We supply assembly stations to builders of production lines, who set them among their own machines. They ask for an enclosed press-fit workstation, where one standing operator presses sprockets, hubs and bearings onto shafts.

1. Volume: 120 stations a year.
2. Press with up to 30 kN, over a 200 mm stroke, with 5 kg of upper tooling. Approach at 100 mm/s.
3. Duty: 20 kN for 1.5 s every 6 s, all shift; 30 kN for 1.5 s every 12 s.
4. The press opens by no more than 0.2 mm at full force.
5. Moving workpieces are up to 140 mm across. Fixtures cover up to 270 x 190 mm. Fixture, work and upper tool together stand up to 270 mm high.
6. Existing tooling must fit. Upper tools have a 25 mm shank, 10 mm long, and four M8 screws on a 60 mm circle; fixtures have a 25 mm spigot and two M6 screws 66 mm apart.
7. The work surface is 750 to 950 mm above the floor, and carries 50 kg of loose parts beside the press.
8. Controls included, the station is at most 1,000 mm wide, 950 mm deep and 2,100 mm high, and weighs at most 500 kg. Line builders roll it into place; after that it stands firm.
9. Supply: 230 V single phase from a 16 A IEC 60309 socket, 1.8 kW at most. Many lines have no compressed air.
10. Neither the operator nor a bystander can reach the moving ram. Distances follow ISO 13855.
11. Force and travel are measured at each press, shown to the operator and able to stop the stroke.
12. Shops are indoors, up to 35 °C. Oil, chips and dropped parts on the work surface must not reach the electrics.
13. The maker is a machine shop that also builds frames and cabinets. No piece may need its own mould or die. Two fitters assemble each station with one hoist.

---

**What 30 kN asks of the station**

The press force must close on itself, so that the cabinet carries only weight. Without compressed air, the force has to come from 230 V. Full force also sets the stiffness of the frame, while the duty cycles set the motor's heat.

**Four choices of layout**

| Choice | Taken | Weighed against it | Why the other loses |
|---|---|---|---|
| Force | Servo motor and ball screw | Air cylinder | At 6 bar, 30 kN needs a 252 mm bore, and many lines have no air |
| Motor | Folded back beside the screw, on a belt | In line above the screw | 1,730 mm to the load cell's top + 2 x 37 for the shaft ends + 329 for gearbox and motor = 2,133 mm, over the 2,100 limit; a bed about 35 mm lower would bring it within, but the motor would still stand out through the 1,900 mm roof |
| Frame | C-frame, open in front and at the sides | Closed frame with a column each side | Stiffer, but its columns stand where the hands bring in the work |
| Height | Frame passes through the table | Frame stands on the table | The lower jaw and bed are 215 mm high, so even on a 750 mm table the bed would be 965 mm up, over the 950 limit |

**A frame that closes on itself**

Two 30 mm side plates carry a head plate above and a foot plate below. Both cross plates have lips that lie inside the jaws, so thrust presses the joints shut; their screws carry only weight and the pull of a return stroke. The throat is 135 mm behind the ram's axis, which clears a bed 220 mm deep.

The column is 175 mm deep. At 30 kN the moment is 30,000 x 222.5 = 6.7 kN m. On two plates that gives 22 MPa of bending and 3 MPa of tension, before the R25 corners raise it. Even trebled there, 75 MPa at each press is a swing of 38 MPa about its mean, where S235 endures about 140 MPa. The column's strength is ample; stiffness is the limit. I estimate an opening of 0.16 mm at 20 kN and 0.24 mm at 30 kN.

The frame stands on three steel tubes, carried by rails between the posts. The 12 mm table carries only parts. The strip beside the frame is 253 mm wide and spans 710 mm, and sags about 0.5 mm under 50 kg, even without its side rail.

**From 14 N m at the motor to 30 kN at the ram**

- Speed: 3,000 rpm / 5 x 10 mm lead = 100 mm/s.
- Screw torque at 30 kN: 30,000 x 0.010 / (2π x 0.9) = 53 N m.
- Motor torque: 53 / (5 x 0.95 x 0.98) = 11.4 N m, of 14 N m peak.
- Heat: 7.6 N m x √(1.5/6) = 3.8 N m at 20 kN, and 11.4 x √(1.5/12) = 4.0 N m at 30 kN. The motor gives 4.8 N m continuously. Acceleration is not counted.
- Belt: 53 N m on a 50.9 mm pitch radius pulls 1,040 N. A service factor of 1.6 makes that 1,670 N, of 1,800 N allowed.

A ball screw runs back, so the motor has a brake. It holds through the belt, though: if that breaks, the ram can drop on a hand. The screw needs a spring-closed brake of its own, whose torque and room have to be worked out. The ram has 206 mm between rubber buffers, of which the controller uses 200.

**Thrust, and where it is measured**

Thrust runs from the ram through the nut and screw to a steep-angle 31306 taper bearing. Its equivalent load is 0.73 x 30 = 21.9 kN against a rating of 52 kN, good for about 18 million turns. The ball screw, rated at 47.1 kN, wears sooner: (47.1 / 30)³ = 3.9 million turns at full force. A 30305 takes the return load. The bearing seat pushes on a ring load cell. A floating 6204 close under the pulley supports the belt's pull but takes no thrust, so all the thrust passes through the cell.

Eight M8 screws tie the belt case, neck and cell to the barrel. Each takes 30 / 8 = 3.75 kN, about 100 MPa on 36.6 mm². Eight more hold the barrel's foot to the head plate and carry the same.

A bronze bush and two guide bands guide the ram, and a bronze key stops it turning.

**Hands, and how fast the ram stops**

The ram moves only while two start buttons, 650 mm apart, are held. I estimate 77 ms to stop after release. ISO 13855 then asks for 1,600 x 0.077 + 250 = 373 mm. From a button to the edge of a 140 mm workpiece there are 395 mm.

A light curtain watches for a second person. At 87 ms it needs 2,000 x 0.087 = 174 mm and has 182 mm. It covers 919 to 1,299 mm, so alone it would let a hand pass through the 74 mm below it or reach over it. Two fixed panes on the backs of the front posts close the front there and lap the curtain's ends by 6 mm; work is lifted over an 80 mm sill. The monitor stands upright, 2 mm behind a window in the upper pane that is 6 mm smaller all round, so a finger reaches the screen but no hand gets past it. Polycarbonate panes close the other sides and the roof.

**Pieces for 120 a year, without moulds or dies**

| Pieces | Material | Process, and what it asks of the shape |
|---|---|---|
| Posts, rails | Aluminium 6063-T6 | Sawn from stock profile; rails drilled for connectors, posts tapped at the foot |
| Side plates, foot plate, drive seat | Mild steel S235 | Milled from plate; side plates flame-cut first |
| Head plate | Structural steel S355 | Milled; cylinder seat bored from above |
| Table, window shield | Mild steel S235 | Laser-cut; flat |
| Panels, door | Steel DC01 | Laser-cut and folded; relieved corners |
| Floor, electrical plate | Galvanised steel DX51D | Laser-cut; electrical plate folded |
| Panes | Polycarbonate | Routed; rounded corners |
| Barrel | Structural steel S355 | Cylinder tube, sawn and honed |
| Ram | Steel C45 | Turned, hardened, ground, chromed |
| Bed, tool plate | Steel C45 | Bed milled and ground; tool plate turned |
| Nut carrier | Aluminium 7075-T6 | Turned, then milled for the key |
| Nose bush, guide key | Phosphor bronze | Turned; milled |
| Neck, belt case, belt cover | Aluminium 6061-T6 | Neck turned from thick tube; case and cover milled from solid |
| Slot strips | PVC | Cut from stock profile |

Motor, gearbox, screw, bearings, belt, load cell, castors, light curtain, touch monitor and most electrics are bought; the load cell's amplifier board is our own.

**Keeping power and signal leads apart**

Motor, encoder and home-switch cables drop through a conduit at the left rear. The load cell's lead runs down a duct on the right rear post with the monitor's cables. In the cabinet, mains, signal and field wires have separate trunking. Field leads end in keyed plugs. With these, the plugs of drive, monitor and load cell, the clips of the motor's and load cell's leads, and the mains and earth wires undone, the electrical plate slides out through the rear door.

**Assembly from above, service from above, below and behind**

1. Build the base, cabinet and table. Seal the table's edges, then add the sill pane.
2. Screw the C-frame together, with its lips jacked onto the jaws, then ream and dowel it. Hoist it down through the table.
3. Fit the window shield and seal the window. Slide in the wired electrical plate.
4. Build and calibrate the cylinder on the bench, hoist it into the head plate and bolt it from below.
5. Add roof, monitor, panes, controls and door.

The ram's wiper comes out from below. The pulleys' upper flanges unscrew, so the belt lifts off. With the rear roof pane off, the whole cylinder lifts out between the roof's rails.

**Against the brief**

1. 120 a year: not shown; the hours of machining and fitting per station have to be added up against the shop's. No piece needs its own mould or die.
2. 30 kN, 200 mm, 100 mm/s, 5 kg: met by calculation.
3. Duty: open. Pressing alone takes 4.0 of 4.8 N m, to which acceleration has to be added, and the ball screw's turns under load per shift have to be set against its 3.9 million at 30 kN; motor temperature and the ball screw's life to be tested.
4. Opening of 0.2 mm: **missed**, an estimated 0.24 mm at 30 kN. A deeper column is the remedy, at the price of mass.
5. Work and fixtures: met; bed 310 x 220 mm for fixtures of 270 x 190 mm, and 307 mm under the raised ram for 270 mm. Work 140 mm across reaches 70 mm back, and the throat is 135 mm deep.
6. Tooling: met; the tool plate has a 25 mm socket, 12 mm deep, and four M8 threads on a 60 mm circle, and the bed a 25 mm bore and two M6 threads 66 mm apart.
7. Work surface: met, 845 mm high, between 750 and 950 mm; 50 kg carried, with about 0.5 mm of sag.
8. Size: met, about 900 x 850 x 1,902 mm over isolator knob, button boxes, door key and post caps. Mass: estimated at 360 kg, though adding up the groups gives nearer 410 kg; met either way, with 500 kg allowed, and to be weighed. It rolls on castors and stands on their screwed-down pads.
9. Supply: 30 kN at 35 mm/s takes 1,050 / 0.84 = 1,250 W at the motor shaft. That leaves 550 W for losses and controls; to be tested.
10. Operator and bystander: **missed**, as the ram can drop on a hand if the belt breaks. The distances of buttons and curtain are unproven too: they have only 22 and 8 mm to spare, on an estimated stopping time that is to be measured on every station. If it proves over 4 ms longer, the curtain must move outward; over 13 ms, the buttons too. Fixed panes close the front below and above the curtain, with the monitor still in reach.
11. Force and travel: met by load cell, encoder and monitor, with a controller wired to stop the drive; accuracy to be tested.
12. Oil and chips: closed off by sealant, and to be tested. It fills the window round the frame, the 0.8 mm gaps at posts and duct, and the posts' inner slots at table height, which run on below the table. The side rails' top slots lie half open along the table's edges, 8.2 / 2 = 4.1 mm wide, and oil would run in there; a bead 6 mm wide covers them. Fan and filters are to be tested at 35 °C.
13. Maker: met; heavy groups go in by hoist.

**Open points**

The model that follows still lacks these two changes, and each holds up its release:

- the brake on the screw
- the deeper column, its depth still to be worked out

design.py (build123d, millimetres) builds the pieces and their assembly, and ends with product, the parts list, where each made piece names the folder of its shop programs. Its other words: bodies: what moves as one, the first standing still; joins: how the copies of a body hold; joints: a tree, each at 0 in the pose drawn; stops: copies that meet at the end of a range; couples: gears, screws, belts and cables; cables: drawn only; order: each copy with the way it comes from, and how far; show: about six seconds of the product at work; in_place: wound, tied or threaded where it sits; yearly: how many are made in a year; spec: the ratings, loads, sizes and flows of such a product; turn: leaves its place by turning; drives: what moves each axis; tools: tool points with their payload; unit: two parts of one bought reducer or screw; tolerances: datums, sizes and fits that matter, by piece. Part 1 of 5:

FILE: design.py
"""Enclosed servo press-fit workstation: 30 kN, 200 mm stroke, with a folded-back belt drive."""

import math
from dataclasses import dataclass
from functools import cache

from build123d import *


RIGHT, LEFT, BACK, FRONT, UP, DOWN = (1, 0, 0), (-1, 0, 0), (0, 1, 0), (0, -1, 0), (0, 0, 1), (0, 0, -1)
SIDES = (-1, 1)
STAND = (Align.CENTER, Align.CENTER, Align.MIN)
HANG = (Align.CENTER, Align.CENTER, Align.MAX)
PITCH = {3: 0.5, 4: 0.7, 5: 0.8, 6: 1, 8: 1.25, 10: 1.5, 12: 1.75, 20: 2.5}
CLEAR = {3: 3.4, 4: 4.5, 5: 5.5, 6: 6.6, 8: 9, 10: 11, 12: 13.5, 20: 22}
LEAD_IN = 0.5
EDGE_BREAK = 0.3  # chamfer on the cut edges that a hand meets
PILOT_PLAY = 0.05
RUN_PLAY = 0.08
SQUEEZE = 0.025  # of a rubber bush's diameter

# Profiles: 40 series, slot 8
CELL = 40
CELL_R = 2
CORE_D = 6.8
SLOT_W = 8.2
SLOT_LIP = 4.5
SLOT_ROOM = 20
SLOT_DEPTH = 12.2
SLOT_FLOOR = 11.2
VOID = 5.6
VOID_AT = 15
POST_WALL = 2.5
ANCHOR_D = 12
ANCHOR_AT = 20
ANCHOR_DEPTH = 30
HALF = CELL / 2

# Guard and cabinet
WIDTH = 860
DEPTH = 750
HEIGHT = 1900
CASTOR_H = 88
CASTOR_HOLES = 60
CASTOR_PLATE = 120
CASTOR_PLATE_T = 12
CASTOR_TOP_T = 4
RIGHT_CASTOR = (-22, 4)
LEFT_CASTOR = (-RIGHT_CASTOR[1], -RIGHT_CASTOR[0])
BASE_Z = CASTOR_H + CASTOR_PLATE_T
POST_L = HEIGHT - BASE_Z
OPENING = WIDTH - 4 * CELL
SIDE_OPENING = DEPTH - 3 * CELL
JAMB_X = OPENING / 2
INNER_X = OPENING / 2 + HALF
POST_X = WIDTH / 2 - CELL
SIDE_X = WIDTH / 2 - HALF
SIDE_Y = 2 * CELL + SIDE_OPENING / 2
REAR_Y = DEPTH - HALF
TABLE_Z = 845
TABLE_T = 12
TABLE_SCREW_X = 240
WINDOW_GAP = 2
TABLE_GAP = 0.8  # at the posts and the duct: less than the 1 mm probe of IP4X
LOW_Z = BASE_Z + HALF
MID_Z = TABLE_Z - TABLE_T - HALF
TOP_Z = HEIGHT - HALF
PANEL_H = MID_Z - LOW_Z - CELL
PANEL_Z = (MID_Z + LOW_Z) / 2
SHEET_T = 1.5
BEND_R = 1.5
PANEL_FLANGE = 30
PANEL_GAP = 1
PANEL_SCREW_AT = 220
CORNER_RELIEF = 1.5
DOOR_FLANGE = 11.5
DOOR_STOP_Z = 625
RIB_L = 684
RIB_W = 50
RIB_H = 25
RIB_T = 3
DOOR_GAP = 3
HINGE_AT = 220
HINGE_HOLES = 28
HINGE_T = 6
HINGE_RISE = 10
BUMPER_SEAT = 5.6
LOCK_L = 16
LOCK_RING = (-5, -2)
CAM_L = 35
CAM_LAP = 8
LOCK_AT = (JAMB_X + CAM_LAP - CAM_L, 0)
FLOOR_INSET = 8
FLOOR_SCREW_AT = 180
FAN = 120
FAN_T = 25
FAN_HOLES = 105
FAN_AT = (190, 0)
VENT_D = 114
FILTER_W = 124
FILTER_T = 10
FILTER_WALL = 2
INLET_AT = (-150, -130)
ISOLATOR_AT = (-70, 136)
ISOLATOR_HOLES = 36
GLAND_AT = (-200, 640)
CORD_D = 11
LEFT_EARTH_AT = (-250, -160)
RIGHT_EARTH_AT = (240, -180)
DOOR_EARTH_AT = (-300, -120)
FLOOR_EARTH_AT = (-40, 640)
TABLE_EARTH_AT = (-200, 660)
RAIL_EARTH_X = -60
FRAME_EARTH_Z = 660
STUD_FLANGE = 1
LUG_T = 0.8
TOOTHED_T = 0.5
CONTACT_D = 18
CONTACT_T = 1.4
PANE_T = 5
PANE_GAP = 2
BLOCK_T = 16
BLOCK_HOLE = 14
BLOCK_ZS = (963, 1213, 1463, 1713)
BLOCK_TOP_X = 290
FRONT_BLOCK_Y = 116
ROOF_BLOCK_YS = (400, 620)
CONDUIT_AT = (-300, 605)
CONDUIT_D = 28
CONDUIT_HOLE = 40
CONDUIT_CLIP_Z = 1379
TABLE_CLIP_YS = (210, 450)
ROOF_CLIP_YS = (340, 560)
MOTOR_CLIP_Y = 670
# P-clips by their bundle: reach to the screw, width, band, liner, hole, and the liner's straight and arc
P_CLIPS = {5: (11.5, 12, 0.8, 1.5, 5.3, 3.6, 272), 12: (15, 15, 1, 1.8, 6.4, 6.25, 288), 25: (21.5, 15, 1, 1.8, 6.4, 9.5, 302), 28: (23, 15, 1, 1.8, 6.4, 10, 304)}
CURTAIN_Z = 1109
CURTAIN_L = 380
CURTAIN_HOLES = 406
CURTAIN_TAB = 3
CURTAIN_BUSH_AT = (368, 122)
BUSH_HOLE = 20
CURTAIN_LEAD = 5
FRONT_PANE_LAP = 6  # past the curtain's ends, so that no hand gets round them
SILL_SCREW_Z = 872
UPPER_SCREW_ZS = (1345, 1600, 1845)
DUCT_W = 35
DUCT_D = 25
DUCT_L = 950
DUCT_HOLES = 700
DUCT_Z = TABLE_Z - TABLE_T + DUCT_L / 2

# Button boxes and monitor
BOX_W = 122
BOX_D = 64
BOX_H = 38
LID_H = 32
BOX_WALL = 2.4
BOX_X = 304
BOX_Z = 791
BOX_HOLES = 90
BRACKET_T = 6
BRACKET_H = 45
BRACKET_HOLES = 60
BUTTON_PITCH = 42
BOX_CABLE_HOLE = 18
GRIP_X = 284
GRIP_Z = 752
GRIP_HOLE = (12, 10.8)  # diameter, and width over the flats
ROOF_Y = 150
UPRIGHT_XS = (98, 250)
UPRIGHT_L = 340
UPRIGHT_X = sum(UPRIGHT_XS) / 2
UPRIGHT_SPAN = UPRIGHT_XS[1] - UPRIGHT_XS[0]
UPRIGHT_Z = HEIGHT - CELL - UPRIGHT_L
MONITOR_W = 286
MONITOR_H = 206
MONITOR_T = 40
MONITOR_AT = (196, CELL + PANE_T + PANE_GAP, 1652)  # close behind its window in the upper front pane
MONITOR_LAP = 6
SCREEN_W = 218
SCREEN_H = 142
SCREEN_UP = 7
VESA = 75  # VESA 75 mounting face
CARRY_W = 224
CARRY_H = 80
CARRY_T = 3
CARRY_Z = 1615
CARRY_HOLES = 50
MOUNT_HOLES = 36

# C-frame
AXIS_Y = 310
FRAME_W = 310
PLATE_T = 30
FRAME_FRONT = 190
FRAME_BACK = 620
FRAME_TOP = 1408
THROAT_Y = 445
THROAT_R = 25
FRAME_R = 20
FRAME_FOOT = 630
PLATE_X = (FRAME_W - PLATE_T) / 2
INSIDE_W = FRAME_W - 2 * PLATE_T
CROSS_T = 35
CROSS_BACK = 100
LIP_T = 15
HEAD_Z = 1200
HEAD_SCREW_AT = 80
FOOT_SCREW_AT = 45
DOWEL_D = 8
DOWEL_L = 30
DOWEL_HOLE = DOWEL_L / 2 + 1
BED_D = 220
BED_SCREWS = (210, 144)
BED_SINK = (38, 21)
BED_DOWEL_SPAN = 180
DOWEL_SLOT_L = 12
DOWEL_SLOT_W = DOWEL_D + PILOT_PLAY
TOOL_BORE = 25
LINE_W = 2
BED_Z = TABLE_Z - CROSS_T
UPPER_JAW = HEAD_Z + LIP_T
LOWER_JAW = BED_Z - LIP_T
TIE_D = 32
TIE_SINK = (20, 13)
TIES = [(210, 1322), (530, 1008), (560, 700)]
M8_SINK = (14, 9)
M6_SINK = (11, 7)
M5_SINK = (9.5, 6)
M6_COUNTERSINK = 13.5
BEARER_YS = (230, 405, 580)
EYE_Y = 405  # over the C-frame's centre of gravity
BEARER_L = 776
BEARER_WALL = 3
BEARER_RAIL_Z = FRAME_FOOT - CELL - HALF
PROP_W = 30
PROP_T = 6
PROP_L = BEARER_RAIL_Z - HALF - BASE_Z
PROP_HOLES = 300
GUSSET_W = 36
GUSSET_T = 6
SHIELD_T = 3
SHIELD_SCREWS = (200, 22)
SHIELD_LAP = 44
SHIELD_TILT = 6  # on its way in
SEAL_SUNK = 2
SEAL_LIP = 3
SEAL_LAP = 6  # beside the table, over the open half of the side rail's slot

# Cylinder, outside
BARREL_D = 130
BARREL_L = 475
BAND_H = 20
NECK_H = 56
NECK_STRAIGHT = 27
NECK_RIM = 4
NECK_BLENDS = {NECK_STRAIGHT: 80, NECK_H - NECK_RIM: 20}  # height, radius
CASE_W = 144
CASE_BACK = 246  # rear face
CASE_R = 35
CASE_T = 27
CASE_STEP = 2
COVER_H = 51
COVER_EDGE = 6
RAM_D = 85
RAM_FACE_Z = 1052
TOOL_T = 20
BARREL_Z = HEAD_Z + CROSS_T
BAND_Z = BARREL_Z + BARREL_L
NECK_Z = BAND_Z + BAND_H
CASE_Z = NECK_Z + NECK_H
PULLEY_Z = CASE_Z + CASE_T
COVER_Z = PULLEY_Z - CASE_STEP
NIPPLE_ANGLE = -22.5
NIPPLE_DROP = 9
CELL_LEAD_ANGLE = 22.5
CELL_LEAD = 5

# Cylinder, inside
STROKE = 200
OVERTRAVEL = 3  # from each end of the stroke to its buffer
RAM_REACH = STROKE / 2 + OVERTRAVEL
BARREL_WALL = 15
HONED = 0.1
BOLT_CIRCLE = 115
BOLTS = 8
FOOT_TURN = 180 / BOLTS  # the foot's screws straddle the head plate's middle, where it bends most
SPIGOT_H = 3
BORE = BARREL_D - 2 * (BARREL_WALL - HONED)
BUSH_PILOT = 98
BUSH_FLANGE = 128
BUSH_FLANGE_T = 10
BUSH_RECESS = 131
BUSH_L = 50
WIPER_D = 93
WIPER_H = 6
WIPER_LIP = 83.6  # free: the ram squeezes the ring by 14%
WIPER_MOUTH = 91
WIPER_AT = 2
BUFFER_D = 97
BUFFER_BORE = 87
BUFFER_T = 6
RAM_L = 290
RAM_BORE = 50
TOOL_CIRCLE = 60
TOOL_SOCKET = 12
SCREW_D = 32
LEAD = 10
JOURNAL_D = 25
SHANK_D = 23
END_D = 20
COLLAR_D = 40
COLLAR_H = 8
THREAD_L = 390
NUT_D = 50  # DIN 69051 flanged nut
NUT_L = 90
NUT_FLANGE = 80
NUT_FLANGE_T = 12
NUT_FLATS = 62
NUT_CIRCLE = 65
NUT_ANGLES = (0, 45, 135, 180, 225, 315)
CARRIER_D = 99
CARRIER_L = 133
CARRIER_RIM = 20
BAND_SEAT = 97
BAND_W = 15
BAND_ATS = (5, 113)
KEY_W = 20
KEY_L = 50
KEY_T = 18
KEY_FLOOR = 42
KEY_AT = 66
KEY_HOLES = 26
AIR_W = 16
AIR_FLOOR = 45
AIR_HOLE = 5
AIR_HOLE_AT = 30
OIL_AT = CARRIER_L + NUT_FLANGE_T / 2
OIL_FLOOR = 33
WAY_L = 264
FLAT_Y = 62
FLAT_L = 306
LID_W = 36
LID_L = 302
LID_T = 8
LID_HOLES = 282
HOME_AT = 120
HOME_GAP = 0.8
HOME_IN = LID_T + FLAT_Y - KEY_FLOOR - KEY_T - HOME_GAP
HOME_OUT = 21
BREATHER_AT = OIL_AT - KEY_AT - STROKE / 2
TAPER_D = 62  # bearing 30305, ISO 355
CUP_GRIP = 0.03  # N7
CUP_SEAT = TAPER_D - CUP_GRIP
TAPER_T = 18.25
TAPER_B = 17
TAPER_C = 15
THRUST_BORE = 30  # steep-angle bearing 31306, ISO 355: C 52 kN, Y 0.73; 30 kN load it to 0.42 C, for 18 million turns
THRUST_D = 72
THRUST_SEAT = THRUST_D - CUP_GRIP
THRUST_T = 20.75
THRUST_B = 19
THRUST_C = 14
BALL_D = 47  # bearing 6204, ISO 15
BALL_T = 14
SEAT_L = 86
SEAT_NECK = 88
SEAT_NECK_H = 14
SEAT_BORE = 55
SEAT_CIRCLE = 75
SEAT_SCREWS = 6
NIPPLE_HOLE = 8.5
NIPPLE_THREAD = 5.5
NIPPLE_NECK = 21.5
GREASE_CIRCLE = 70
GREASE_AT = 60
SUPPORT_T = 2
RING_D = 35
RING_T = 6
LOCKNUT_T = 7
TIP_L = 15
TIP_PLAY = 0.4  # the acetal ring grows more than the ram's bore when warm
WASHER_D = 30
WASHER_T = 5
TEETH = 40
BELT_PITCH = 8
BELT_TEETH = 84
BELT_W = 30
PULLEY_L = 37
PULLEY_HUB = 3
PULLEY_FLANGE = 106
KEEPER_T = 6
FEATHER_W = 6  # DIN 6885 A
FEATHER_L = 28
FEATHER_SUNK = 3.5
FEATHER_AT = 18
COVER_WALL = 13
COVER_TOP = 5
SLIDE_W = 136
SLIDE_D = 116
SLIDE_T = 12
SLIDE_R = 20
SLIDE_SCREWS = (116, 56)  # a straight key passes outside the tight belt
TENSION = 6
TENSION_SINK = (17, 12.5)
M8_WASHER = (8.4, 16, 1.6)
DRAW_W = 50
DRAW_H = 38
DRAW_T = 6
DRAW_HOLES = 28
DRAW_UP = 12
NOSE_HOLE = 68
CASE_SINK = 11
CASE_EYE_Y = 44  # over the cylinder's centre of gravity
GEAR_W = 90
GEAR_L = 86
GEAR_PILOT = 80
GEAR_CIRCLE = 100
GEAR_RATIO = 5
ADAPTER_W = 110
ADAPTER_L = 34
MOTOR_W = 100
MOTOR_L = 159
MOTOR_FLANGE = 12
MOTOR_PILOT = 95
MOTOR_CIRCLE = 115
MOTOR_SHAFT = 19
ENCODER_D = 84
ENCODER_L = 50
POWER_PLUG = (104, 36, 138, 70)  # drop under the flange, diameter, elbow's x, tail
ENCODER_PLUG = (188, 24, 120, 45)
PLUG_X = 68
PLUG_TAIL = (0, 0.6, -0.8)
CENTRES = (BELT_TEETH - TEETH) * BELT_PITCH / 2
RAM_Z = RAM_FACE_Z + TOOL_T
CARRIER_Z = RAM_Z + RAM_L
NUT_Z = CARRIER_Z + CARRIER_L
KEY_Z = CARRIER_Z + KEY_AT
SEAT_Z = BAND_Z - SEAT_L
SHOULDER_Z = SEAT_Z + COLLAR_H
TIP_Z = SEAT_Z - THREAD_L - TIP_L
GEAR_Z = CASE_Z - SLIDE_T
MOTOR_Z = GEAR_Z - GEAR_L - ADAPTER_L

# Fixture and sample
NEST_D = 88
NEST_H = 20
NEST_DEPTH = 12
NEST_CORNER = 0.8
NEST_SPIGOT = 8
NEST_HOLES = 66
SHAFT_D = 44
SHAFT_L = 67
HUB_Z = 912
HUB_D = 60
HUB_L = 58
HUB_FLANGE = 114
HUB_FLANGE_T = 8
HUB_MOUTH = 50
OVERSIZE = 0.04
SHAFT_Z = TABLE_Z + NEST_H - NEST_DEPTH
APPROACH = RAM_FACE_Z - HUB_Z - HUB_L
PRESS_DEPTH = 15
HUB_FIT = SHAFT_Z + SHAFT_L - HUB_Z + PRESS_DEPTH

# Electrical plate, seen from the door
CHASSIS_W = 680
CHASSIS_H = 446
CHASSIS_T = 2
CHASSIS_FOOT = 32
CHASSIS_Y = 465
CHASSIS_Z = LOW_Z + HALF + CHASSIS_H / 2
CHASSIS_HOLES = 600
UPPER_DIN = (-70, 80, 520)  # middle and length of a 35 mm rail, EN 60715
LOWER_DIN = (70, -135, 300)
DIN_END = 10
DIN_H = 7.5
TRUNKS = {"Field trunking": (-65, 180, 530), "Signal trunking": (-157, -20, 346), "Mains trunking": (110, -20, 180)}  # middle and length
TRUNK_W = 40
TRUNK_H = 80
TRUNK_SLOT = 8
TRUNK_PITCH = 14
TRUNK_SILL = 6
TRUNK_END = 40
STEP_W = 15  # of the ledge that carries a rail module's terminals
STEP_H = 16
NOTCH = (4, 10, 10)
DRIVE_AT = (290, 70)
DRIVE_HOLES = 196
DRIVE_DEEP = 180
CELL_CLIPS_AT = [(-324, 135), (-324, -100)]
BOARD_AT = (-220, -120)
BOARD_W = 80
BOARD_H = 50
BOARD_T = 1.6
BOARD_HOLES = (70, 40)
STANDOFF_H = 10
EARTH_AT = (260, -140)
SUPPLY_TERMINAL = (-15, 19)
CELL_TERMINAL = (0, -19)
SIGNAL_TERMINAL = (15, 19)


# ---------------------------------------------------------------- features

@dataclass
class Holes:
    """A pattern of like holes. d is the thread's size if tapped, fine its pitch if not coarse; sink is a counterbore's diameter and depth."""
    at: list
    along: tuple
    d: float
    depth: float
    blind: bool = False
    tapped: bool = False
    reamed: bool = False
    sink: tuple = None
    countersink: float = 0
    fine: float = 0

    @property
    def pitch(self):
        return self.fine or PITCH[self.d]

    @property
    def drill_d(self):
        return round(self.d - self.pitch, 1) if self.tapped else self.d - 0.2 * self.reamed

    @property
    def drill_depth(self):
        return self.depth + self.blind * (3 * self.pitch if self.tapped else self.reamed)


def face(at, normal, along=None):
    """A place on a face: z along its normal, x along the slot or edge."""
    return Location(Plane(origin=at, x_dir=along, z_dir=normal))


def normal_of(place):
    return tuple(round(v, 4) for v in Plane(place).z_dir)


def circle_of(d, angles, z=0, y=0):
    return [(d / 2 * math.cos(math.radians(a)), y + d / 2 * math.sin(math.radians(a)), z) for a in angles]


def ring_of(d, count, z=0, start=0, y=0):
    return circle_of(d, [start + 360 * k / count for k in range(count)], z, y)


def grid_of(w, h, z=0, centre=(0, 0)):
    """Four corners of a rectangle, or two points if one of its sides is 0."""
    return [(centre[0] + x, centre[1] + y, z) for x in sorted({-w / 2, w / 2}) for y in sorted({-h / 2, h / 2})]


def heads(place, holes):
    """Where the screw heads bear in these holes of a piece that stands at place."""
    return [place * face(p, -Vector(holes.along)) * Pos(0, 0, -holes.sink[1] if holes.sink else 0) for p in holes.at]


def drill(*patterns):
    for h in patterns:
        with Locations(*[face(p, -Vector(h.along)) for p in h.at]):
            Cylinder(h.d / 2, h.depth, align=HANG, mode=Mode.SUBTRACT)
            if h.drill_depth > h.depth:
                Cylinder(h.drill_d / 2, h.drill_depth, align=HANG, mode=Mode.SUBTRACT)
            if h.sink:
                Cylinder(h.sink[0] / 2, h.sink[1], align=HANG, mode=Mode.SUBTRACT)
            if h.countersink:
                Cone(0, h.countersink / 2, h.countersink / 2, align=HANG, mode=Mode.SUBTRACT)


def broken(profile):
    """A half section of (diameter, z) corners; a third number is the chamfer at that corner."""
    points = []
    for before, corner, after in zip(profile[-1:] + profile, profile, profile[1:] + profile[:1]):
        here = Vector(corner[0] / 2, corner[1])
        ends = [here + (Vector(p[0] / 2, p[1]) - here).normalized() * corner[2] for p in (before, after)] if corner[2:] else [here]
        points += [(p.X, p.Y) for p in ends]
    return points


def turned(profile, mode=Mode.ADD):
    with BuildSketch(Plane.XZ) as half:
        Polygon(*broken(profile), align=None)
    revolve(half.sketch, Axis.Z, mode=mode)


def disc(d, z0, z1, at=((0, 0),), mode=Mode.ADD):
    with Locations(*[(p[0], p[1], z0) for p in at]):
        Cylinder(d / 2, z1 - z0, align=STAND, mode=mode)


def slab(w, h, z0, z1, r=0, at=((0, 0),), mode=Mode.ADD):
    with BuildSketch(Plane.XY.offset(z0)) as plan:
        with Locations(*[p[:2] for p in at]):
            RectangleRounded(w, h, r) if r else Rectangle(w, h)
    extrude(plan.sketch, z1 - z0, mode=mode)


def hexagon(flats, z0, z1, mode=Mode.ADD):
    with BuildSketch(Plane.XY.offset(z0)) as plan:
        RegularPolygon(flats / 2, 6, major_radius=False)
    extrude(plan.sketch, z1 - z0, mode=mode)


def outline(corners):
    """A sketch through (x, y) corners, counter-clockwise; a third number is the radius at that corner."""
    with BuildSketch() as plan:
        Polygon(*[c[:2] for c in corners], align=None)
        for x, y, r in [c for c in corners if c[2:]]:
            fillet(plan.vertices().sort_by_distance((x, y, 0))[0], r)
    return plan.sketch


# ---------------------------------------------------------------- profiles

def half_slot():
    """Half of a slot's outline, from its floor to its mouth, in a cell round the origin."""
    floor, lip = HALF - SLOT_DEPTH, HALF - SLOT_LIP
    knee = floor + (SLOT_ROOM - SLOT_FLOOR) / 2
    return [(floor, -SLOT_FLOOR / 2), (knee, -SLOT_ROOM / 2), (lip, -SLOT_ROOM / 2), (lip, -SLOT_W / 2), (HALF, -SLOT_W / 2)]


def profile_section(corners, cells):
    """cells: each cell's centre, with the directions of its slots in degrees. Its other sides hold closed voids."""
    slot = half_slot()
    void = slot[:2] + [(HALF - POST_WALL / 2, -SLOT_ROOM / 2)]
    with BuildSketch() as section:
        add(outline(corners))
        for centre, slots in cells:
            with Locations(centre):
                Circle(CORE_D / 2, mode=Mode.SUBTRACT)
                with GridLocations(2 * VOID_AT, 2 * VOID_AT, 2, 2):
                    Rectangle(VOID, VOID, mode=Mode.SUBTRACT)
                for angle in (0, 90, 180, 270):
                    half = slot if angle in slots else void
                    Polygon(*half, *[(x, -y) for x, y in half[::-1]], align=None, rotation=angle, mode=Mode.SUBTRACT)
    return section.sketch


@cache
def rail_section():
    return profile_section([(-HALF, -HALF, CELL_R), (HALF, -HALF, CELL_R), (HALF, HALF, CELL_R), (-HALF, HALF, CELL_R)], [((0, 0), (0, 90, 180, 270))])


def rear_post_section():
    corners = [(-CELL, -HALF, CELL_R), (CELL, -HALF, CELL_R), (CELL, HALF, CELL_R), (-CELL, HALF, CELL_R)]
    return profile_section(corners, [((-HALF, 0), (90, 180, 270)), ((HALF, 0), (0, 90, 270))])


def corner_post_section():
    corners = [(-CELL, -CELL, CELL_R), (CELL, -CELL, CELL), (CELL, CELL, CELL_R), (0, CELL, CELL_R), (0, 0), (-CELL, 0, CELL_R)]
    with BuildSketch() as hollow:
        Circle(CELL - POST_WALL)
        with Locations((HALF + POST_WALL / 2, -HALF - POST_WALL / 2)):
            Rectangle(CELL, CELL, mode=Mode.INTERSECT)
    with BuildSketch() as section:
        add(profile_section(corners, [((-HALF, -HALF), (90, 180, 270)), ((HALF, HALF), (0, 90, 180))]))
        add(hollow.sketch, mode=Mode.SUBTRACT)
    return section.sketch


CORNER_POST_TAPS = Holes([(-HALF, -HALF, 0), (HALF, HALF, 0)], UP, 8, 22, blind=True, tapped=True)
REAR_POST_TAPS = Holes(grid_of(CELL, 0), UP, 8, 22, blind=True, tapped=True)


def make_corner_post():
    with BuildPart() as post:
        extrude(corner_post_section(), POST_L)
        drill(CORNER_POST_TAPS)
    return post.part


def make_rear_post():
    with BuildPart() as post:
        extrude(rear_post_section(), POST_L)
        drill(REAR_POST_TAPS)
    return post.part


# Length of each rail, and the ends that take an anchor connector
RAILS = {"Cross rail": (OPENING, SIDES), "Side rail": (SIDE_OPENING, SIDES), "Bearer rail": (DEPTH - 2 * CELL, SIDES),
         "Long rail": (2 * POST_X, SIDES), "Monitor upright": (UPRIGHT_L, (1,)), "Monitor rail": (UPRIGHT_SPAN - CELL, SIDES)}


def anchor_holes(length, ends):
    return Holes([(HALF, 0, s * (length / 2 - ANCHOR_AT)) for s in ends], LEFT, ANCHOR_D, ANCHOR_DEPTH, blind=True)


def rail(length, ends):
    with BuildPart() as bar:
        extrude(rail_section(), length / 2, both=True)
        drill(anchor_holes(length, ends))
    return bar.part


def make_cross_rail():
    return rail(*RAILS["Cross rail"])


def make_side_rail():
    return rail(*RAILS["Side rail"])


def make_bearer_rail():
    return rail(*RAILS["Bearer rail"])


def make_long_rail():
    return rail(*RAILS["Long rail"])


def make_monitor_upright():
    return rail(*RAILS["Monitor upright"])


def make_monitor_rail():
    return rail(*RAILS["Monitor rail"])


STRIPS = {"Post strip": POST_L, "Top strip": OPENING, "Table strip": 2 * BOX_X - BOX_W, "Side strip": SIDE_OPENING}


def strip_section():
    """A U that lies flush in the slot; its barbs catch under the lips."""
    edge, wall, barb, nose = SLOT_W / 2, 1, 0.4, 2
    half = [(0, edge), (-SLOT_LIP, edge), (-SLOT_LIP, edge + barb), (-SLOT_LIP - nose, edge - 0.2), (-SLOT_LIP - nose, edge - wall), (-wall, edge - wall)]
    return outline(half + [(x, -y) for x, y in half[::-1]])


def strip(length):
    with BuildPart() as cover:
        extrude(strip_section(), length / 2, both=True)
    return cover.part


def make_post_strip():
    return strip(STRIPS["Post strip"])


def make_top_strip():
    return strip(STRIPS["Top strip"])


def make_table_strip():
    return strip(STRIPS["Table strip"])


def make_side_strip():
    return strip(STRIPS["Side strip"])


# ---------------------------------------------------------------- cabinet

CASTOR_PLATE_HOLES = Holes([(-HALF, -HALF, 0), (HALF, -HALF, 0), (HALF, HALF, 0)], UP, CLEAR[8], CASTOR_PLATE_T, countersink=18)


def castor_taps(castor):
    return Holes(grid_of(CASTOR_HOLES, CASTOR_HOLES, 0, castor), UP, 6, CASTOR_PLATE_T, tapped=True)


def castor_plate_plan():
    far = CASTOR_PLATE - CELL
    return outline([(-far, -CELL, 4), (CELL, -CELL, CELL), (CELL, far, 4), (-far, far, 4)])


def castor_plate(castor):
    with BuildPart() as plate:
        extrude(castor_plate_plan(), CASTOR_PLATE_T)
        drill(CASTOR_PLATE_HOLES, castor_taps(castor))
    return plate.part


def make_left_castor_plate():
    return castor_plate(LEFT_CASTOR)


def make_right_castor_plate():
    return castor_plate(RIGHT_CASTOR)


PROP_SCREWS = Holes(grid_of(PROP_HOLES, 0, PROP_T), DOWN, CLEAR[6], PROP_T)


def make_rail_prop():  # stands on a castor plate and carries a bearer rail at the height that sets the bed flush
    with BuildPart() as prop:
        slab(PROP_L, PROP_W, 0, PROP_T)
        drill(PROP_SCREWS)
    return prop.part


# Each screw hole faces a larger one that lets the screw and the key in
BEARER_END_HOLES = [Holes(grid_of(2 * INNER_X, 0, HALF), DOWN, 14, BEARER_WALL), Holes(grid_of(2 * INNER_X, 0, -HALF), UP, CLEAR[6], BEARER_WALL)]
BEARER_HOLES = [Holes(grid_of(2 * PLATE_X, 0, HALF), DOWN, CLEAR[10], BEARER_WALL), Holes(grid_of(2 * PLATE_X, 0, -HALF), UP, 20, BEARER_WALL)]
BEARER_PIN_HOLES = [Holes(grid_of(2 * PLATE_X, 0, HALF), DOWN, DOWEL_D + 0.5, BEARER_WALL, countersink=12)]


def bearer(holes):
    with BuildPart() as tube:
        with BuildSketch(Plane.YZ):
            RectangleRounded(CELL, CELL, 2 * BEARER_WALL)
            RectangleRounded(CELL - 2 * BEARER_WALL, CELL - 2 * BEARER_WALL, BEARER_WALL, mode=Mode.SUBTRACT)
        extrude(amount=BEARER_L / 2, both=True)
        drill(*BEARER_END_HOLES, *holes)
    return tube.part


def make_bearer():
    return bearer(BEARER_HOLES)


def make_locating_bearer():  # takes the two dowels in the C-frame's feet
    return bearer(BEARER_PIN_HOLES)


TABLE_HOLES = Holes(grid_of(2 * TABLE_SCREW_X, DEPTH - CELL, TABLE_T, (0, DEPTH / 2)), DOWN, CLEAR[6], TABLE_T, countersink=M6_COUNTERSINK)
SHIELD_HOLES = grid_of(*SHIELD_SCREWS, 0, (0, FRAME_BACK + WINDOW_GAP + SHIELD_LAP / 2))
TABLE_TAPS = Holes([*SHIELD_HOLES, (*TABLE_EARTH_AT, 0)], UP, 4, 6.5, blind=True, tapped=True)


def window_plan():
    """Round the bed and the C-frame's columns."""
    near, far, side = AXIS_Y - BED_D / 2 - WINDOW_GAP, FRAME_BACK + WINDOW_GAP, FRAME_W / 2 + WINDOW_GAP
    return outline([(x, y, WINDOW_GAP) for x, y in ((-side, near), (side, near), (side, far), (-side, far))])


def table_edge():
    """The table's right edge, from front to rear."""
    jamb, post, front, side, rear = JAMB_X - TABLE_GAP, POST_X - TABLE_GAP, CELL + TABLE_GAP, 2 * CELL + TABLE_GAP, DEPTH - CELL - TABLE_GAP
    return [(jamb, 0), (jamb, front), (post, front), (post, side), (SIDE_X, side, 2), (SIDE_X, rear, 2), (jamb, rear), (jamb, DEPTH)]


def table_plan():
    half, rear = table_edge(), DEPTH - CELL - TABLE_GAP
    with BuildSketch() as plan:
        add(outline(half + [(-c[0], *c[1:]) for c in half[::-1]]))
        add(window_plan(), mode=Mode.SUBTRACT)
        with Locations((INNER_X, rear - DUCT_D / 2)):
            Rectangle(DUCT_W + 2 * TABLE_GAP, DUCT_D, mode=Mode.SUBTRACT)
        with Locations(CONDUIT_AT):
            Circle(CONDUIT_HOLE / 2, mode=Mode.SUBTRACT)
        with Locations(*[(s * CURTAIN_BUSH_AT[0], CURTAIN_BUSH_AT[1]) for s in SIDES]):
            Circle(BUSH_HOLE / 2, mode=Mode.SUBTRACT)
    return plan.sketch


def make_table():
    with BuildPart() as table:
        extrude(table_plan(), TABLE_T)
        drill(TABLE_HOLES, TABLE_TAPS)
    return table.part


def window_shield_plan():
    """Lies between the columns; its ears fill the throats behind the bed, and its tail laps under the table."""
    tongue, ear, near, throat = INSIDE_W / 2 - WINDOW_GAP, FRAME_W / 2, AXIS_Y + BED_D / 2 + WINDOW_GAP, THROAT_Y - WINDOW_GAP
    half = [(ear, near, 1), (ear, throat, 1), (tongue, throat, 1), (tongue, FRAME_BACK + WINDOW_GAP + SHIELD_LAP, 4)]
    with BuildSketch() as plan:
        add(outline(half + [(-x, y, r) for x, y, r in half[::-1]]))
        with Locations(*SHIELD_HOLES):
            Circle(CLEAR[4] / 2, mode=Mode.SUBTRACT)
    return plan.sketch


def make_window_shield():  # keeps hands and dropped work out of the cabinet
    with BuildPart() as shield:
        extrude(window_shield_plan(), SHIELD_T)
    return shield.part


def make_window_seal():
    """A bead of sealant in every gap between table, bed, columns and shield, so that no oil or chip reaches the electrics."""
    low, high, pit = -SHIELD_T, TABLE_T - SEAL_SUNK, AXIS_Y + BED_D / 2
    with BuildSketch() as floor:
        add(window_shield_plan())
        Rectangle(FRAME_W, 2 * FRAME_BACK, mode=Mode.INTERSECT)
    with BuildPart() as seal:
        extrude(Pos(0, 0, low) * window_plan(), high - low)
        slab(FRAME_W, BED_D, low, high, at=[(0, AXIS_Y)], mode=Mode.SUBTRACT)
        slab(PLATE_T, FRAME_BACK - THROAT_Y, low, high, at=grid_of(2 * PLATE_X, 0, 0, (0, (THROAT_Y + FRAME_BACK) / 2)), mode=Mode.SUBTRACT)
        extrude(window_shield_plan(), low, mode=Mode.SUBTRACT)
        extrude(floor.sketch, high, mode=Mode.SUBTRACT)
        slab(INSIDE_W, DEPTH - pit, SEAL_LIP, high, at=[(0, (pit + DEPTH) / 2)], mode=Mode.SUBTRACT)
    return seal.part


def table_seal_plan(ducted):
    """On the right: between table and posts, over the open half of the side rail's slot, and through the posts' inner slots."""
    beside, rear = SIDE_X + SEAL_LAP, DEPTH - CELL
    posts = [(JAMB_X, 0), (JAMB_X, CELL, CELL_R), (POST_X, CELL), (POST_X, 2 * CELL, CELL_R), (beside, 2 * CELL), (beside, rear), (JAMB_X, rear, CELL_R), (JAMB_X, DEPTH)]
    slots = [((INNER_X, HALF), 90), ((INNER_X, HALF), 180), ((SIDE_X, CELL + HALF), 90), ((SIDE_X, CELL + HALF), 180), ((INNER_X, REAR_Y), 180), ((SIDE_X, REAR_Y), 270)]
    if not ducted:  # the duct covers this one
        slots.append(((INNER_X, REAR_Y), 270))
    half = half_slot()
    with BuildSketch() as plan:
        add(outline(posts + table_edge()[::-1]))
        for centre, angle in slots:
            with Locations(centre):
                Polygon(*half, *[(x, -y) for x, y in half[::-1]], align=None, rotation=angle)
        if ducted:
            with Locations((INNER_X, rear - TABLE_GAP - DUCT_D / 2)):
                Rectangle(DUCT_W + 2 * TABLE_GAP, DUCT_D)
            with Locations((INNER_X, rear - DUCT_D / 2)):
                Rectangle(DUCT_W, DUCT_D, mode=Mode.SUBTRACT)
    return plan.sketch


def table_seal(ducted):
    with BuildPart() as seal:
        extrude(table_seal_plan(ducted), TABLE_T - SEAL_SUNK)
    return seal.part


def make_right_table_seal():  # goes round the duct
    return table_seal(True)


def make_left_table_seal():
    with BuildPart() as seal:
        add(table_seal(False))
        mirror(about=Plane.YZ, mode=Mode.REPLACE)
    return seal.part


FLOOR_SIDE_SCREWS = grid_of(2 * SIDE_X, 2 * FLOOR_SCREW_AT, 0, (0, DEPTH / 2))
FLOOR_END_SCREWS = grid_of(0, DEPTH - CELL, 0, (0, DEPTH / 2))


def floor_plan():
    with BuildSketch() as plan:
        with Locations((0, DEPTH / 2)):
            Rectangle(WIDTH - 2 * FLOOR_INSET, DEPTH - 2 * FLOOR_INSET)
            with GridLocations(WIDTH, DEPTH, 2, 2):  # room for the castor plates
                RectangleRounded(2 * CASTOR_PLATE + 2, 2 * CASTOR_PLATE + 2, 4, mode=Mode.SUBTRACT)
        with Locations(*FLOOR_SIDE_SCREWS, *FLOOR_END_SCREWS):
            Circle(CLEAR[6] / 2, mode=Mode.SUBTRACT)
        with Locations(GLAND_AT):
            Circle(20.4 / 2, mode=Mode.SUBTRACT)  # M20 gland
        with Locations(FLOOR_EARTH_AT):
            Circle(CLEAR[4] / 2, mode=Mode.SUBTRACT)
    return plan.sketch


def make_floor():
    with BuildPart() as floor:
        extrude(floor_plan(), SHEET_T)
    return floor.part


# Folded trays: width, height, flange, and whether the upper and lower flanges take screws. The outer face is z = 0.
# The table's rails slide in the posts, and are set down on the panels before their anchors are tightened.
FRONT_TRAY = (OPENING - 2 * PANEL_GAP, PANEL_H, PANEL_FLANGE, True)
SIDE_TRAY = (SIDE_OPENING - 2 * PANEL_GAP, PANEL_H, PANEL_FLANGE, True)
DOOR_TRAY = (OPENING - 2 * DOOR_GAP, PANEL_H - 2 * DOOR_GAP, DOOR_FLANGE, False)


def tray(w, h, flange, screwed, cutouts):
    bend = BEND_R + SHEET_T
    notch = bend + CORNER_RELIEF
    with BuildPart() as panel:
        slab(w - 2 * bend, h - 2 * bend, -SHEET_T, 0)
        for out, reach, span in ((RIGHT, w, h), (LEFT, w, h), (BACK, h, w), (FRONT, h, w)):
            with BuildSketch(Plane(origin=Vector(out) * (reach / 2 - bend) - (0, 0, bend), x_dir=out, z_dir=Vector(out).cross(Vector(UP)))):
                Circle(bend)
                Circle(BEND_R, mode=Mode.SUBTRACT)
                Rectangle(bend, bend, align=Align.MIN, mode=Mode.INTERSECT)
                with Locations((BEND_R, 0)):
                    Rectangle(SHEET_T, flange - bend, align=(Align.MIN, Align.MAX))
            extrude(amount=span / 2 - notch, both=True)
        slab(2 * notch, 2 * notch, -SHEET_T, 0, at=grid_of(w, h), mode=Mode.SUBTRACT)
        extrude(cutouts, -SHEET_T, mode=Mode.SUBTRACT)
        if screwed:
            drill(*[Holes([(x * PANEL_SCREW_AT, s * h / 2, -HALF) for x in SIDES], (0, -s, 0), CLEAR[6], SHEET_T) for s in SIDES])
    return panel.part


def vent(at):  # cut-out of a 120 mm fan
    with BuildSketch() as holes:
        with Locations(at):
            Circle(VENT_D / 2)
            with GridLocations(FAN_HOLES, FAN_HOLES, 2, 2):
                Circle(CLEAR[4] / 2)
    return holes.sketch


def flatted(d, flats):
    with BuildSketch() as hole:
        Circle(d / 2)
        Rectangle(2 * d, flats, mode=Mode.INTERSECT)
    return hole.sketch


PANEL_GRIPS = grid_of(2 * GRIP_X, 0, 0, (0, GRIP_Z - PANEL_Z))


def front_cutouts():
    with BuildSketch() as cut:
        with Locations(*PANEL_GRIPS):
            add(flatted(*GRIP_HOLE))
    return cut.sketch


def left_cutouts():
    with BuildSketch() as cut:
        add(vent(INLET_AT))
        with Locations(ISOLATOR_AT):
            Circle(5)
            with GridLocations(ISOLATOR_HOLES, ISOLATOR_HOLES, 2, 2):
                Circle(CLEAR[4] / 2)
    return cut.sketch


def right_cutouts():
    with BuildSketch() as cut:
        add(vent(FAN_AT))
    return cut.sketch


RIB_HOLES = Holes(grid_of(0, HINGE_HOLES, 0, (HALF - JAMB_X, 0)), UP, CLEAR[6], RIB_T)


def door_cutouts():
    with BuildSketch() as cut:
        with Locations(LOCK_AT):  # hole of a 19 mm cam lock
            add(flatted(19.3, 16.3))
        with Locations(*grid_of(0, 2 * HINGE_AT)), Locations(*RIB_HOLES.at):
            Circle(CLEAR[6] / 2)
    return cut.sketch


def make_front_panel():
    return tray(*FRONT_TRAY, front_cutouts())


def make_left_panel():
    return tray(*SIDE_TRAY, left_cutouts())


def make_right_panel():
    return tray(*SIDE_TRAY, right_cutouts())


def make_door():
    return tray(*DOOR_TRAY, door_cutouts())


def make_door_rib():  # carries a hinge's load across the door
    with BuildPart() as rib:
        slab(RIB_L, RIB_W, 0, RIB_H)
        slab(RIB_L, RIB_W - 2 * RIB_T, RIB_T, RIB_H, mode=Mode.SUBTRACT)
        drill(RIB_HOLES)
    return rib.part


# Panes: x across from the middle of the opening, y the height above the floor
PANE_FOOT = TABLE_Z + PANE_GAP
PANE_HEAD = HEIGHT - CELL - PANE_GAP
REAR_PANE = (OPENING - 2 * PANE_GAP, PANE_FOOT, PANE_HEAD)
SIDE_PANE = (SIDE_OPENING - 2 * PANE_GAP, PANE_FOOT - TABLE_T, PANE_HEAD)
# Roof panes: y is the depth from the front
FRONT_ROOF_PANE = (2 * (POST_X - PANE_GAP), CELL + PANE_GAP, ROOF_Y - HALF - PANE_GAP)
REAR_ROOF_PANE = (2 * (POST_X - PANE_GAP), ROOF_Y + HALF + PANE_GAP, DEPTH - CELL - PANE_GAP)


def pane_edges(opening, heights, tops):
    """Where the blocks stand on the frame round a pane, and the way that each points."""
    return [((s * opening / 2, z, 0), (-s, 0, 0)) for s in SIDES for z in heights] + [((x, HEIGHT - CELL, 0), FRONT) for x in tops]


def pane_holes(edges):
    return Holes([tuple(Vector(p) + Vector(way) * BLOCK_HOLE + (0, 0, PANE_T)) for p, way in edges], DOWN, 6, PANE_T)


REAR_EDGES = pane_edges(OPENING, BLOCK_ZS, (-BLOCK_TOP_X, BLOCK_TOP_X))
SIDE_EDGES = pane_edges(SIDE_OPENING, BLOCK_ZS, (0,))
FRONT_ROOF_EDGES = pane_edges(2 * POST_X, (FRONT_BLOCK_Y,), ())
REAR_ROOF_EDGES = pane_edges(2 * POST_X, ROOF_BLOCK_YS, ())


def pane_plan(w, foot, head):
    return outline([(-w / 2, foot, 3), (w / 2, foot, 3), (w / 2, head, 3), (-w / 2, head, 3)])


def glazing(size, edges):
    with BuildPart() as pane:
        extrude(pane_plan(*size), PANE_T)
        drill(pane_holes(edges))
    return pane.part


def make_rear_pane():
    return glazing(REAR_PANE, REAR_EDGES)


def make_side_pane():
    return glazing(SIDE_PANE, SIDE_EDGES)


def make_front_roof_pane():
    return glazing(FRONT_ROOF_PANE, FRONT_ROOF_EDGES)


def make_rear_roof_pane():
    return glazing(REAR_ROOF_PANE, REAR_ROOF_EDGES)


# The front panes lie on the backs of the front posts, and reach between the curtain's bars past its ends
PANE_SIDE = POST_X - PANE_GAP
SILL_ROOT, UPPER_ROOT = [CURTAIN_Z + s * ((CURTAIN_HOLES + 16) / 2 + PANE_GAP) for s in SIDES]
SILL_TOP, UPPER_FOOT = [CURTAIN_Z + s * (CURTAIN_L / 2 - FRONT_PANE_LAP) for s in SIDES]
UPPER_HEAD = HEIGHT - CELL + 10  # laps the top rail
SILL_PANE = [(PANE_SIDE, PANE_FOOT, 3), (PANE_SIDE, SILL_ROOT, 3), (JAMB_X, SILL_ROOT, 1), (JAMB_X, SILL_TOP, 3)]
UPPER_PANE = [(JAMB_X, UPPER_FOOT, 3), (JAMB_X, UPPER_ROOT, 1), (PANE_SIDE, UPPER_ROOT, 3), (PANE_SIDE, UPPER_HEAD, 3)]
SILL_SCREWS = grid_of(2 * INNER_X, 0, 0, (0, SILL_SCREW_Z))
UPPER_SCREWS = [p for z in UPPER_SCREW_ZS for p in grid_of(2 * INNER_X, 0, 0, (0, z))]


def front_glazing(half, screws):
    extrude(outline(half + [(-x, y, r) for x, y, r in half[::-1]]), PANE_T)
    drill(Holes(screws, UP, CLEAR[6], PANE_T))


def make_sill_pane():
    with BuildPart() as pane:
        front_glazing(SILL_PANE, SILL_SCREWS)
    return pane.part


def make_upper_front_pane():  # the monitor is touched through its window
    with BuildPart() as pane:
        front_glazing(UPPER_PANE, UPPER_SCREWS)
        slab(MONITOR_W - 2 * MONITOR_LAP, MONITOR_H - 2 * MONITOR_LAP, 0, PANE_T, 4, [(-MONITOR_AT[0], MONITOR_AT[2])], Mode.SUBTRACT)
    return pane.part


BRACKET_SCREWS = Holes([(s * BRACKET_HOLES / 2, BRACKET_T, MID_Z - BOX_Z + BRACKET_T) for s in SIDES], FRONT, CLEAR[6], BRACKET_T, countersink=M6_COUNTERSINK)
BRACKET_TAPS = Holes(grid_of(BOX_HOLES, 0, BRACKET_T, (0, BRACKET_T + BOX_D / 2)), DOWN, 4, BRACKET_T, tapped=True)
BRACKET_CABLE = Holes([(0, BRACKET_T + BOX_D / 2, BRACKET_T)], DOWN, BOX_CABLE_HOLE, BRACKET_T)


def make_box_bracket():
    with BuildPart() as bracket:
        with BuildSketch(Plane.YZ):
            Rectangle(BOX_D + BRACKET_T, BRACKET_T, align=Align.MIN)
            Rectangle(BRACKET_T, BRACKET_H, align=Align.MIN)  # upright leg
        extrude(amount=BOX_W / 2, both=True)
        drill(BRACKET_SCREWS, BRACKET_TAPS, BRACKET_CABLE)
    return bracket.part


CARRY_SCREWS = grid_of(UPRIGHT_SPAN, CARRY_HOLES)
MOUNT_SCREWS = grid_of(MOUNT_HOLES, 0, 0, (MONITOR_AT[0] - UPRIGHT_X, 0))


def monitor_plate_plan():
    with BuildSketch() as plan:
        RectangleRounded(CARRY_W, CARRY_H, 4)
        with Locations(*CARRY_SCREWS, *MOUNT_SCREWS):
            Circle(CLEAR[6] / 2, mode=Mode.SUBTRACT)
    return plan.sketch


def make_monitor_plate():
    with BuildPart() as plate:
        extrude(monitor_plate_plan(), CARRY_T)
    return plate.part


CHASSIS_SCREWS = grid_of(CHASSIS_HOLES, 0, 0, (0, BEARER_RAIL_Z - CHASSIS_Z))
FOOT_SCREWS = grid_of(CHASSIS_HOLES, 0, HALF, (0, -CHASSIS_H / 2))
DIN_SCREWS = [p for x, y, length in (UPPER_DIN, LOWER_DIN) for p in grid_of(length - 2 * DIN_END, 0, 0, (x, y))]
DRIVE_SCREWS = grid_of(0, DRIVE_HOLES, 0, DRIVE_AT)
TRUNK_SCREWS = [p for x, y, length in TRUNKS.values() for p in grid_of(length - 2 * TRUNK_END, 0, 0, (x, y))]
CLINCH_HOLES = Holes(DIN_SCREWS + DRIVE_SCREWS + TRUNK_SCREWS + [(*p, 0) for p in (*CELL_CLIPS_AT, EARTH_AT)], UP, 5.4, CHASSIS_T)
STANDOFF_HOLES = Holes(grid_of(*BOARD_HOLES, 0, BOARD_AT), UP, 4.2, CHASSIS_T)
CHASSIS_R = 5


def make_electrical_plate():  # stands on its folded foot, and slides out through the door
    low, bend = -CHASSIS_H / 2, 2 * CHASSIS_T
    with BuildPart() as plate:
        with BuildSketch(Plane.YZ):
            add(outline([(low, 0, bend), (-low, 0), (-low, CHASSIS_T), (low + CHASSIS_T, CHASSIS_T, CHASSIS_T), (low + CHASSIS_T, CHASSIS_FOOT), (low, CHASSIS_FOOT)]))
        extrude(amount=CHASSIS_W / 2, both=True)
        fillet(plate.edges().filter_by(Axis.Z).group_by(Axis.Y)[-1] + plate.edges().filter_by(Axis.Y).group_by(Axis.Z)[-1], CHASSIS_R)
        drill(Holes(CHASSIS_SCREWS, UP, CLEAR[6], CHASSIS_T), Holes(FOOT_SCREWS, BACK, CLEAR[6], CHASSIS_T), CLINCH_HOLES, STANDOFF_HOLES)
    return plate.part


def make_amplifier_board():
    with BuildPart() as board:
        slab(BOARD_W, BOARD_H, 0, BOARD_T)
        disc(3.2, 0, BOARD_T, grid_of(*BOARD_HOLES), Mode.SUBTRACT)
    return board.part


# ---------------------------------------------------------------- C-frame

def side_plate_plan():
    """x is the machine's depth, y its height."""
    toe = AXIS_Y - BED_D / 2
    return outline([(toe, FRAME_FOOT, 5), (FRAME_BACK, FRAME_FOOT, 5), (FRAME_BACK, FRAME_TOP, FRAME_R), (FRAME_FRONT, FRAME_TOP, FRAME_R),
                    (FRAME_FRONT, UPPER_JAW, 2), (THROAT_Y, UPPER_JAW, THROAT_R), (THROAT_Y, LOWER_JAW, THROAT_R), (toe, LOWER_JAW, 2)])


def tie_holes(side):
    return Holes([(*p, side * PLATE_T / 2) for p in TIES], (0, 0, -side), CLEAR[12], PLATE_T, sink=TIE_SINK)


JAW_HOLE_UP = (LIP_T + CROSS_T) / 2
JAWS = ((HEAD_Z + JAW_HOLE_UP, HEAD_SCREW_AT), (BED_Z - JAW_HOLE_UP, FOOT_SCREW_AT))


def jaw_holes(side):
    return Holes([p for z, at in JAWS for p in grid_of(2 * at, 0, side * PLATE_T / 2, (AXIS_Y, z))], (0, 0, -side), CLEAR[8], PLATE_T, sink=M8_SINK)


JAW_DOWELS = Holes([(AXIS_Y, z, PLATE_T / 2) for z, _ in JAWS], DOWN, DOWEL_D, PLATE_T, reamed=True)  # drilled and reamed on into the head and foot plates once the frame is screwed tight
# In the outer edges: the bearers' screws and dowel, a lifting eye, the earth lug and the conduit's clip
EDGE_HOLES = [Holes([(y, FRAME_FOOT, 0) for y in BEARER_YS[::2]], BACK, 10, 25, blind=True, tapped=True),
              Holes([(BEARER_YS[1], FRAME_FOOT, 0)], BACK, DOWEL_D, DOWEL_HOLE, blind=True, reamed=True),
              Holes([(EYE_Y, FRAME_TOP, 0)], FRONT, 12, 24, blind=True, tapped=True),
              *[Holes([(FRAME_BACK, z, 0)], LEFT, d, 2 * d, blind=True, tapped=True) for z, d in ((FRAME_EARTH_Z, 4), (CONDUIT_CLIP_Z, 6))]]
FIXTURE_HOLES = Holes(grid_of(200, 0, PLATE_T / 2, (350, TIES[2][1])), DOWN, CLEAR[6], PLATE_T)  # hold the plate on the mill


def make_right_side_plate():
    with BuildPart() as plate:
        extrude(side_plate_plan(), PLATE_T / 2, both=True)
        drill(tie_holes(1), jaw_holes(1), JAW_DOWELS, FIXTURE_HOLES, *EDGE_HOLES)
    return plate.part


def make_left_side_plate():
    with BuildPart() as plate:
        add(make_right_side_plate())
        mirror(about=Plane.XY, mode=Mode.REPLACE)
    return plate.part


# The head plate and the foot plate are shouldered into the jaws, so that the thrust closes their joints. z = 0 faces the work.
HEAD_FRONT = FRAME_FRONT - AXIS_Y
SHOULDER_DOWELS = [Holes([(s * INSIDE_W / 2, 0, JAW_HOLE_UP)], (-s, 0, 0), DOWEL_D, DOWEL_HOLE, blind=True, reamed=True) for s in SIDES]
BED_DOWELS = Holes(grid_of(BED_DOWEL_SPAN, 0), UP, DOWEL_D, DOWEL_HOLE, blind=True, reamed=True)  # in the foot plate; they set the bed's tool bore under the ram
FOOT_BOLTS = Holes(ring_of(BOLT_CIRCLE, BOLTS, 0, FOOT_TURN), UP, CLEAR[8], CROSS_T, sink=M8_SINK)
BED_TAPS = Holes(grid_of(*BED_SCREWS), UP, 20, CROSS_T, tapped=True)

def shoulder_holes(at):
    return [Holes(grid_of(0, 2 * at, JAW_HOLE_UP, (s * INSIDE_W / 2, 0)), (-s, 0, 0), 8, 18, blind=True, tapped=True) for s in SIDES]


def shouldered_plate(front, screw_at):
    middle = [(0, (front + CROSS_BACK) / 2)]
    slab(FRAME_W, CROSS_BACK - front, 0, LIP_T, at=middle)
    slab(INSIDE_W, CROSS_BACK - front, LIP_T, CROSS_T, at=middle)
    drill(*SHOULDER_DOWELS, *shoulder_holes(screw_at))


def make_head_plate():
    with BuildPart() as plate:
        shouldered_plate(HEAD_FRONT, HEAD_SCREW_AT)
        for d, top, depth in ((BUSH_RECESS, CROSS_T, BUSH_FLANGE_T), (BUSH_PILOT, CROSS_T - BUSH_FLANGE_T, CROSS_T)):  # seat of the cylinder's nose
            turned([(0, top - depth), (d, top - depth), (d, top - LEAD_IN), (d + 2 * LEAD_IN, top), (0, top)], Mode.SUBTRACT)
        drill(FOOT_BOLTS)
    return plate.part


def make_foot_plate():
    with BuildPart() as plate:
        shouldered_plate(-CROSS_BACK, FOOT_SCREW_AT)
        drill(BED_TAPS, BED_DOWELS)
    return plate.part


BED_HOLES = Holes(grid_of(*BED_SCREWS, CROSS_T), DOWN, CLEAR[20], CROSS_T, sink=BED_SINK)
BED_CENTRE = Holes([(0, 0, CROSS_T)], DOWN, TOOL_BORE, CROSS_T, reamed=True, countersink=TOOL_BORE + 2)
NEST_TAPS = Holes(grid_of(NEST_HOLES, 0, CROSS_T), DOWN, 6, 15, blind=True, tapped=True)
BED_DOWEL_HOLE = Holes(BED_DOWELS.at[:1], UP, DOWEL_D, DOWEL_HOLE, blind=True, reamed=True, countersink=DOWEL_D + 2 * LEAD_IN)  # the left dowel places the bed


def dowel_slot_plan():  # the right dowel only keeps the bed from turning, so the dowels' distance is free
    with BuildSketch() as plan:
        with Locations(BED_DOWELS.at[1]):
            SlotOverall(DOWEL_SLOT_L, DOWEL_SLOT_W)
    return plan.sketch


def make_bed():
    with BuildPart() as bed:
        slab(FRAME_W, BED_D, 0, CROSS_T)
        with BuildSketch(Plane.YZ):  # centre line, to set tools by
            Polygon((-LINE_W / 2, CROSS_T), (0, CROSS_T - LINE_W / 2), (LINE_W / 2, CROSS_T), align=None)
        extrude(amount=FRAME_W / 2, both=True, mode=Mode.SUBTRACT)
        extrude(dowel_slot_plan(), DOWEL_HOLE, mode=Mode.SUBTRACT)
        chamfer(bed.edges(Select.LAST).group_by(Axis.Z)[0], LEAD_IN)
        drill(BED_HOLES, BED_CENTRE, BED_DOWEL_HOLE, NEST_TAPS)
    return bed.part


TIE = [(0, 0), (TIE_D, 0, LEAD_IN), (TIE_D, INSIDE_W, LEAD_IN), (0, INSIDE_W)]
TIE_TAPS = [Holes([(0, 0, z)], way, 12, 27, blind=True, tapped=True) for z, way in ((0, UP), (INSIDE_W, DOWN))]


def make_tie():
    with BuildPart() as tie:
        turned(TIE)
        drill(*TIE_TAPS)
    return tie.part


# ---------------------------------------------------------------- cylinder

WAY_Z = KEY_Z - BARREL_Z
NIPPLE_WAY = circle_of(2, [NIPPLE_ANGLE + 180])[0]
BARREL_TAPS = [Holes(ring_of(BOLT_CIRCLE, BOLTS, z, turn), way, 8, 22, blind=True, tapped=True) for z, way, turn in ((0, UP, FOOT_TURN), (BARREL_L, DOWN, 0))]
NOSE_TAPS = Holes(ring_of(BOLT_CIRCLE, 4, 0, 2 * FOOT_TURN), UP, 5, 11, blind=True, tapped=True)
NIPPLE_PASSAGE = Holes(circle_of(BARREL_D, [NIPPLE_ANGLE], BARREL_L - NIPPLE_DROP), NIPPLE_WAY, NIPPLE_HOLE, (BARREL_D - BORE) / 2 + 1)
LID_TAPS = Holes([(0, FLAT_Y, WAY_Z + s * LID_HOLES / 2) for s in SIDES], FRONT, 5, FLAT_Y - BORE / 2 + 1, tapped=True)


def make_barrel():
    with BuildPart() as barrel:
        turned([(BORE, 0, LEAD_IN), (BARREL_D, 0), (BARREL_D, BARREL_L), (BORE, BARREL_L, LEAD_IN)])
        back = Plane(origin=(0, FLAT_Y, WAY_Z), x_dir=UP, z_dir=BACK)
        with BuildSketch(back):  # flat for the cover
            Rectangle(FLAT_L, BARREL_D)
        extrude(amount=BARREL_D / 2 - FLAT_Y + 1, mode=Mode.SUBTRACT)
        with BuildSketch(back):  # way of the key
            SlotOverall(WAY_L, KEY_W)
        extrude(amount=KEY_FLOOR - FLAT_Y, mode=Mode.SUBTRACT)
        drill(*BARREL_TAPS, NOSE_TAPS, NIPPLE_PASSAGE, LID_TAPS)
    return barrel.part


# Home switch, the key's nipple, the breather, screws. With the ram down, the ball nut's nipple stands behind the breather's hole.
SLOT_COVER_HOLES = [Holes([(HOME_AT, 0, LID_T)], DOWN, 8, LID_T, tapped=True, fine=1), Holes([(0, 0, LID_T)], DOWN, 6, LID_T, tapped=True),
                    Holes([(BREATHER_AT, 0, LID_T)], DOWN, 16, LID_T, tapped=True, fine=1.5), Holes(grid_of(LID_HOLES, 0, LID_T), DOWN, CLEAR[5], LID_T)]


def slot_cover_plan():
    with BuildSketch() as plan:
        RectangleRounded(LID_L, LID_W, 4)
    return plan.sketch
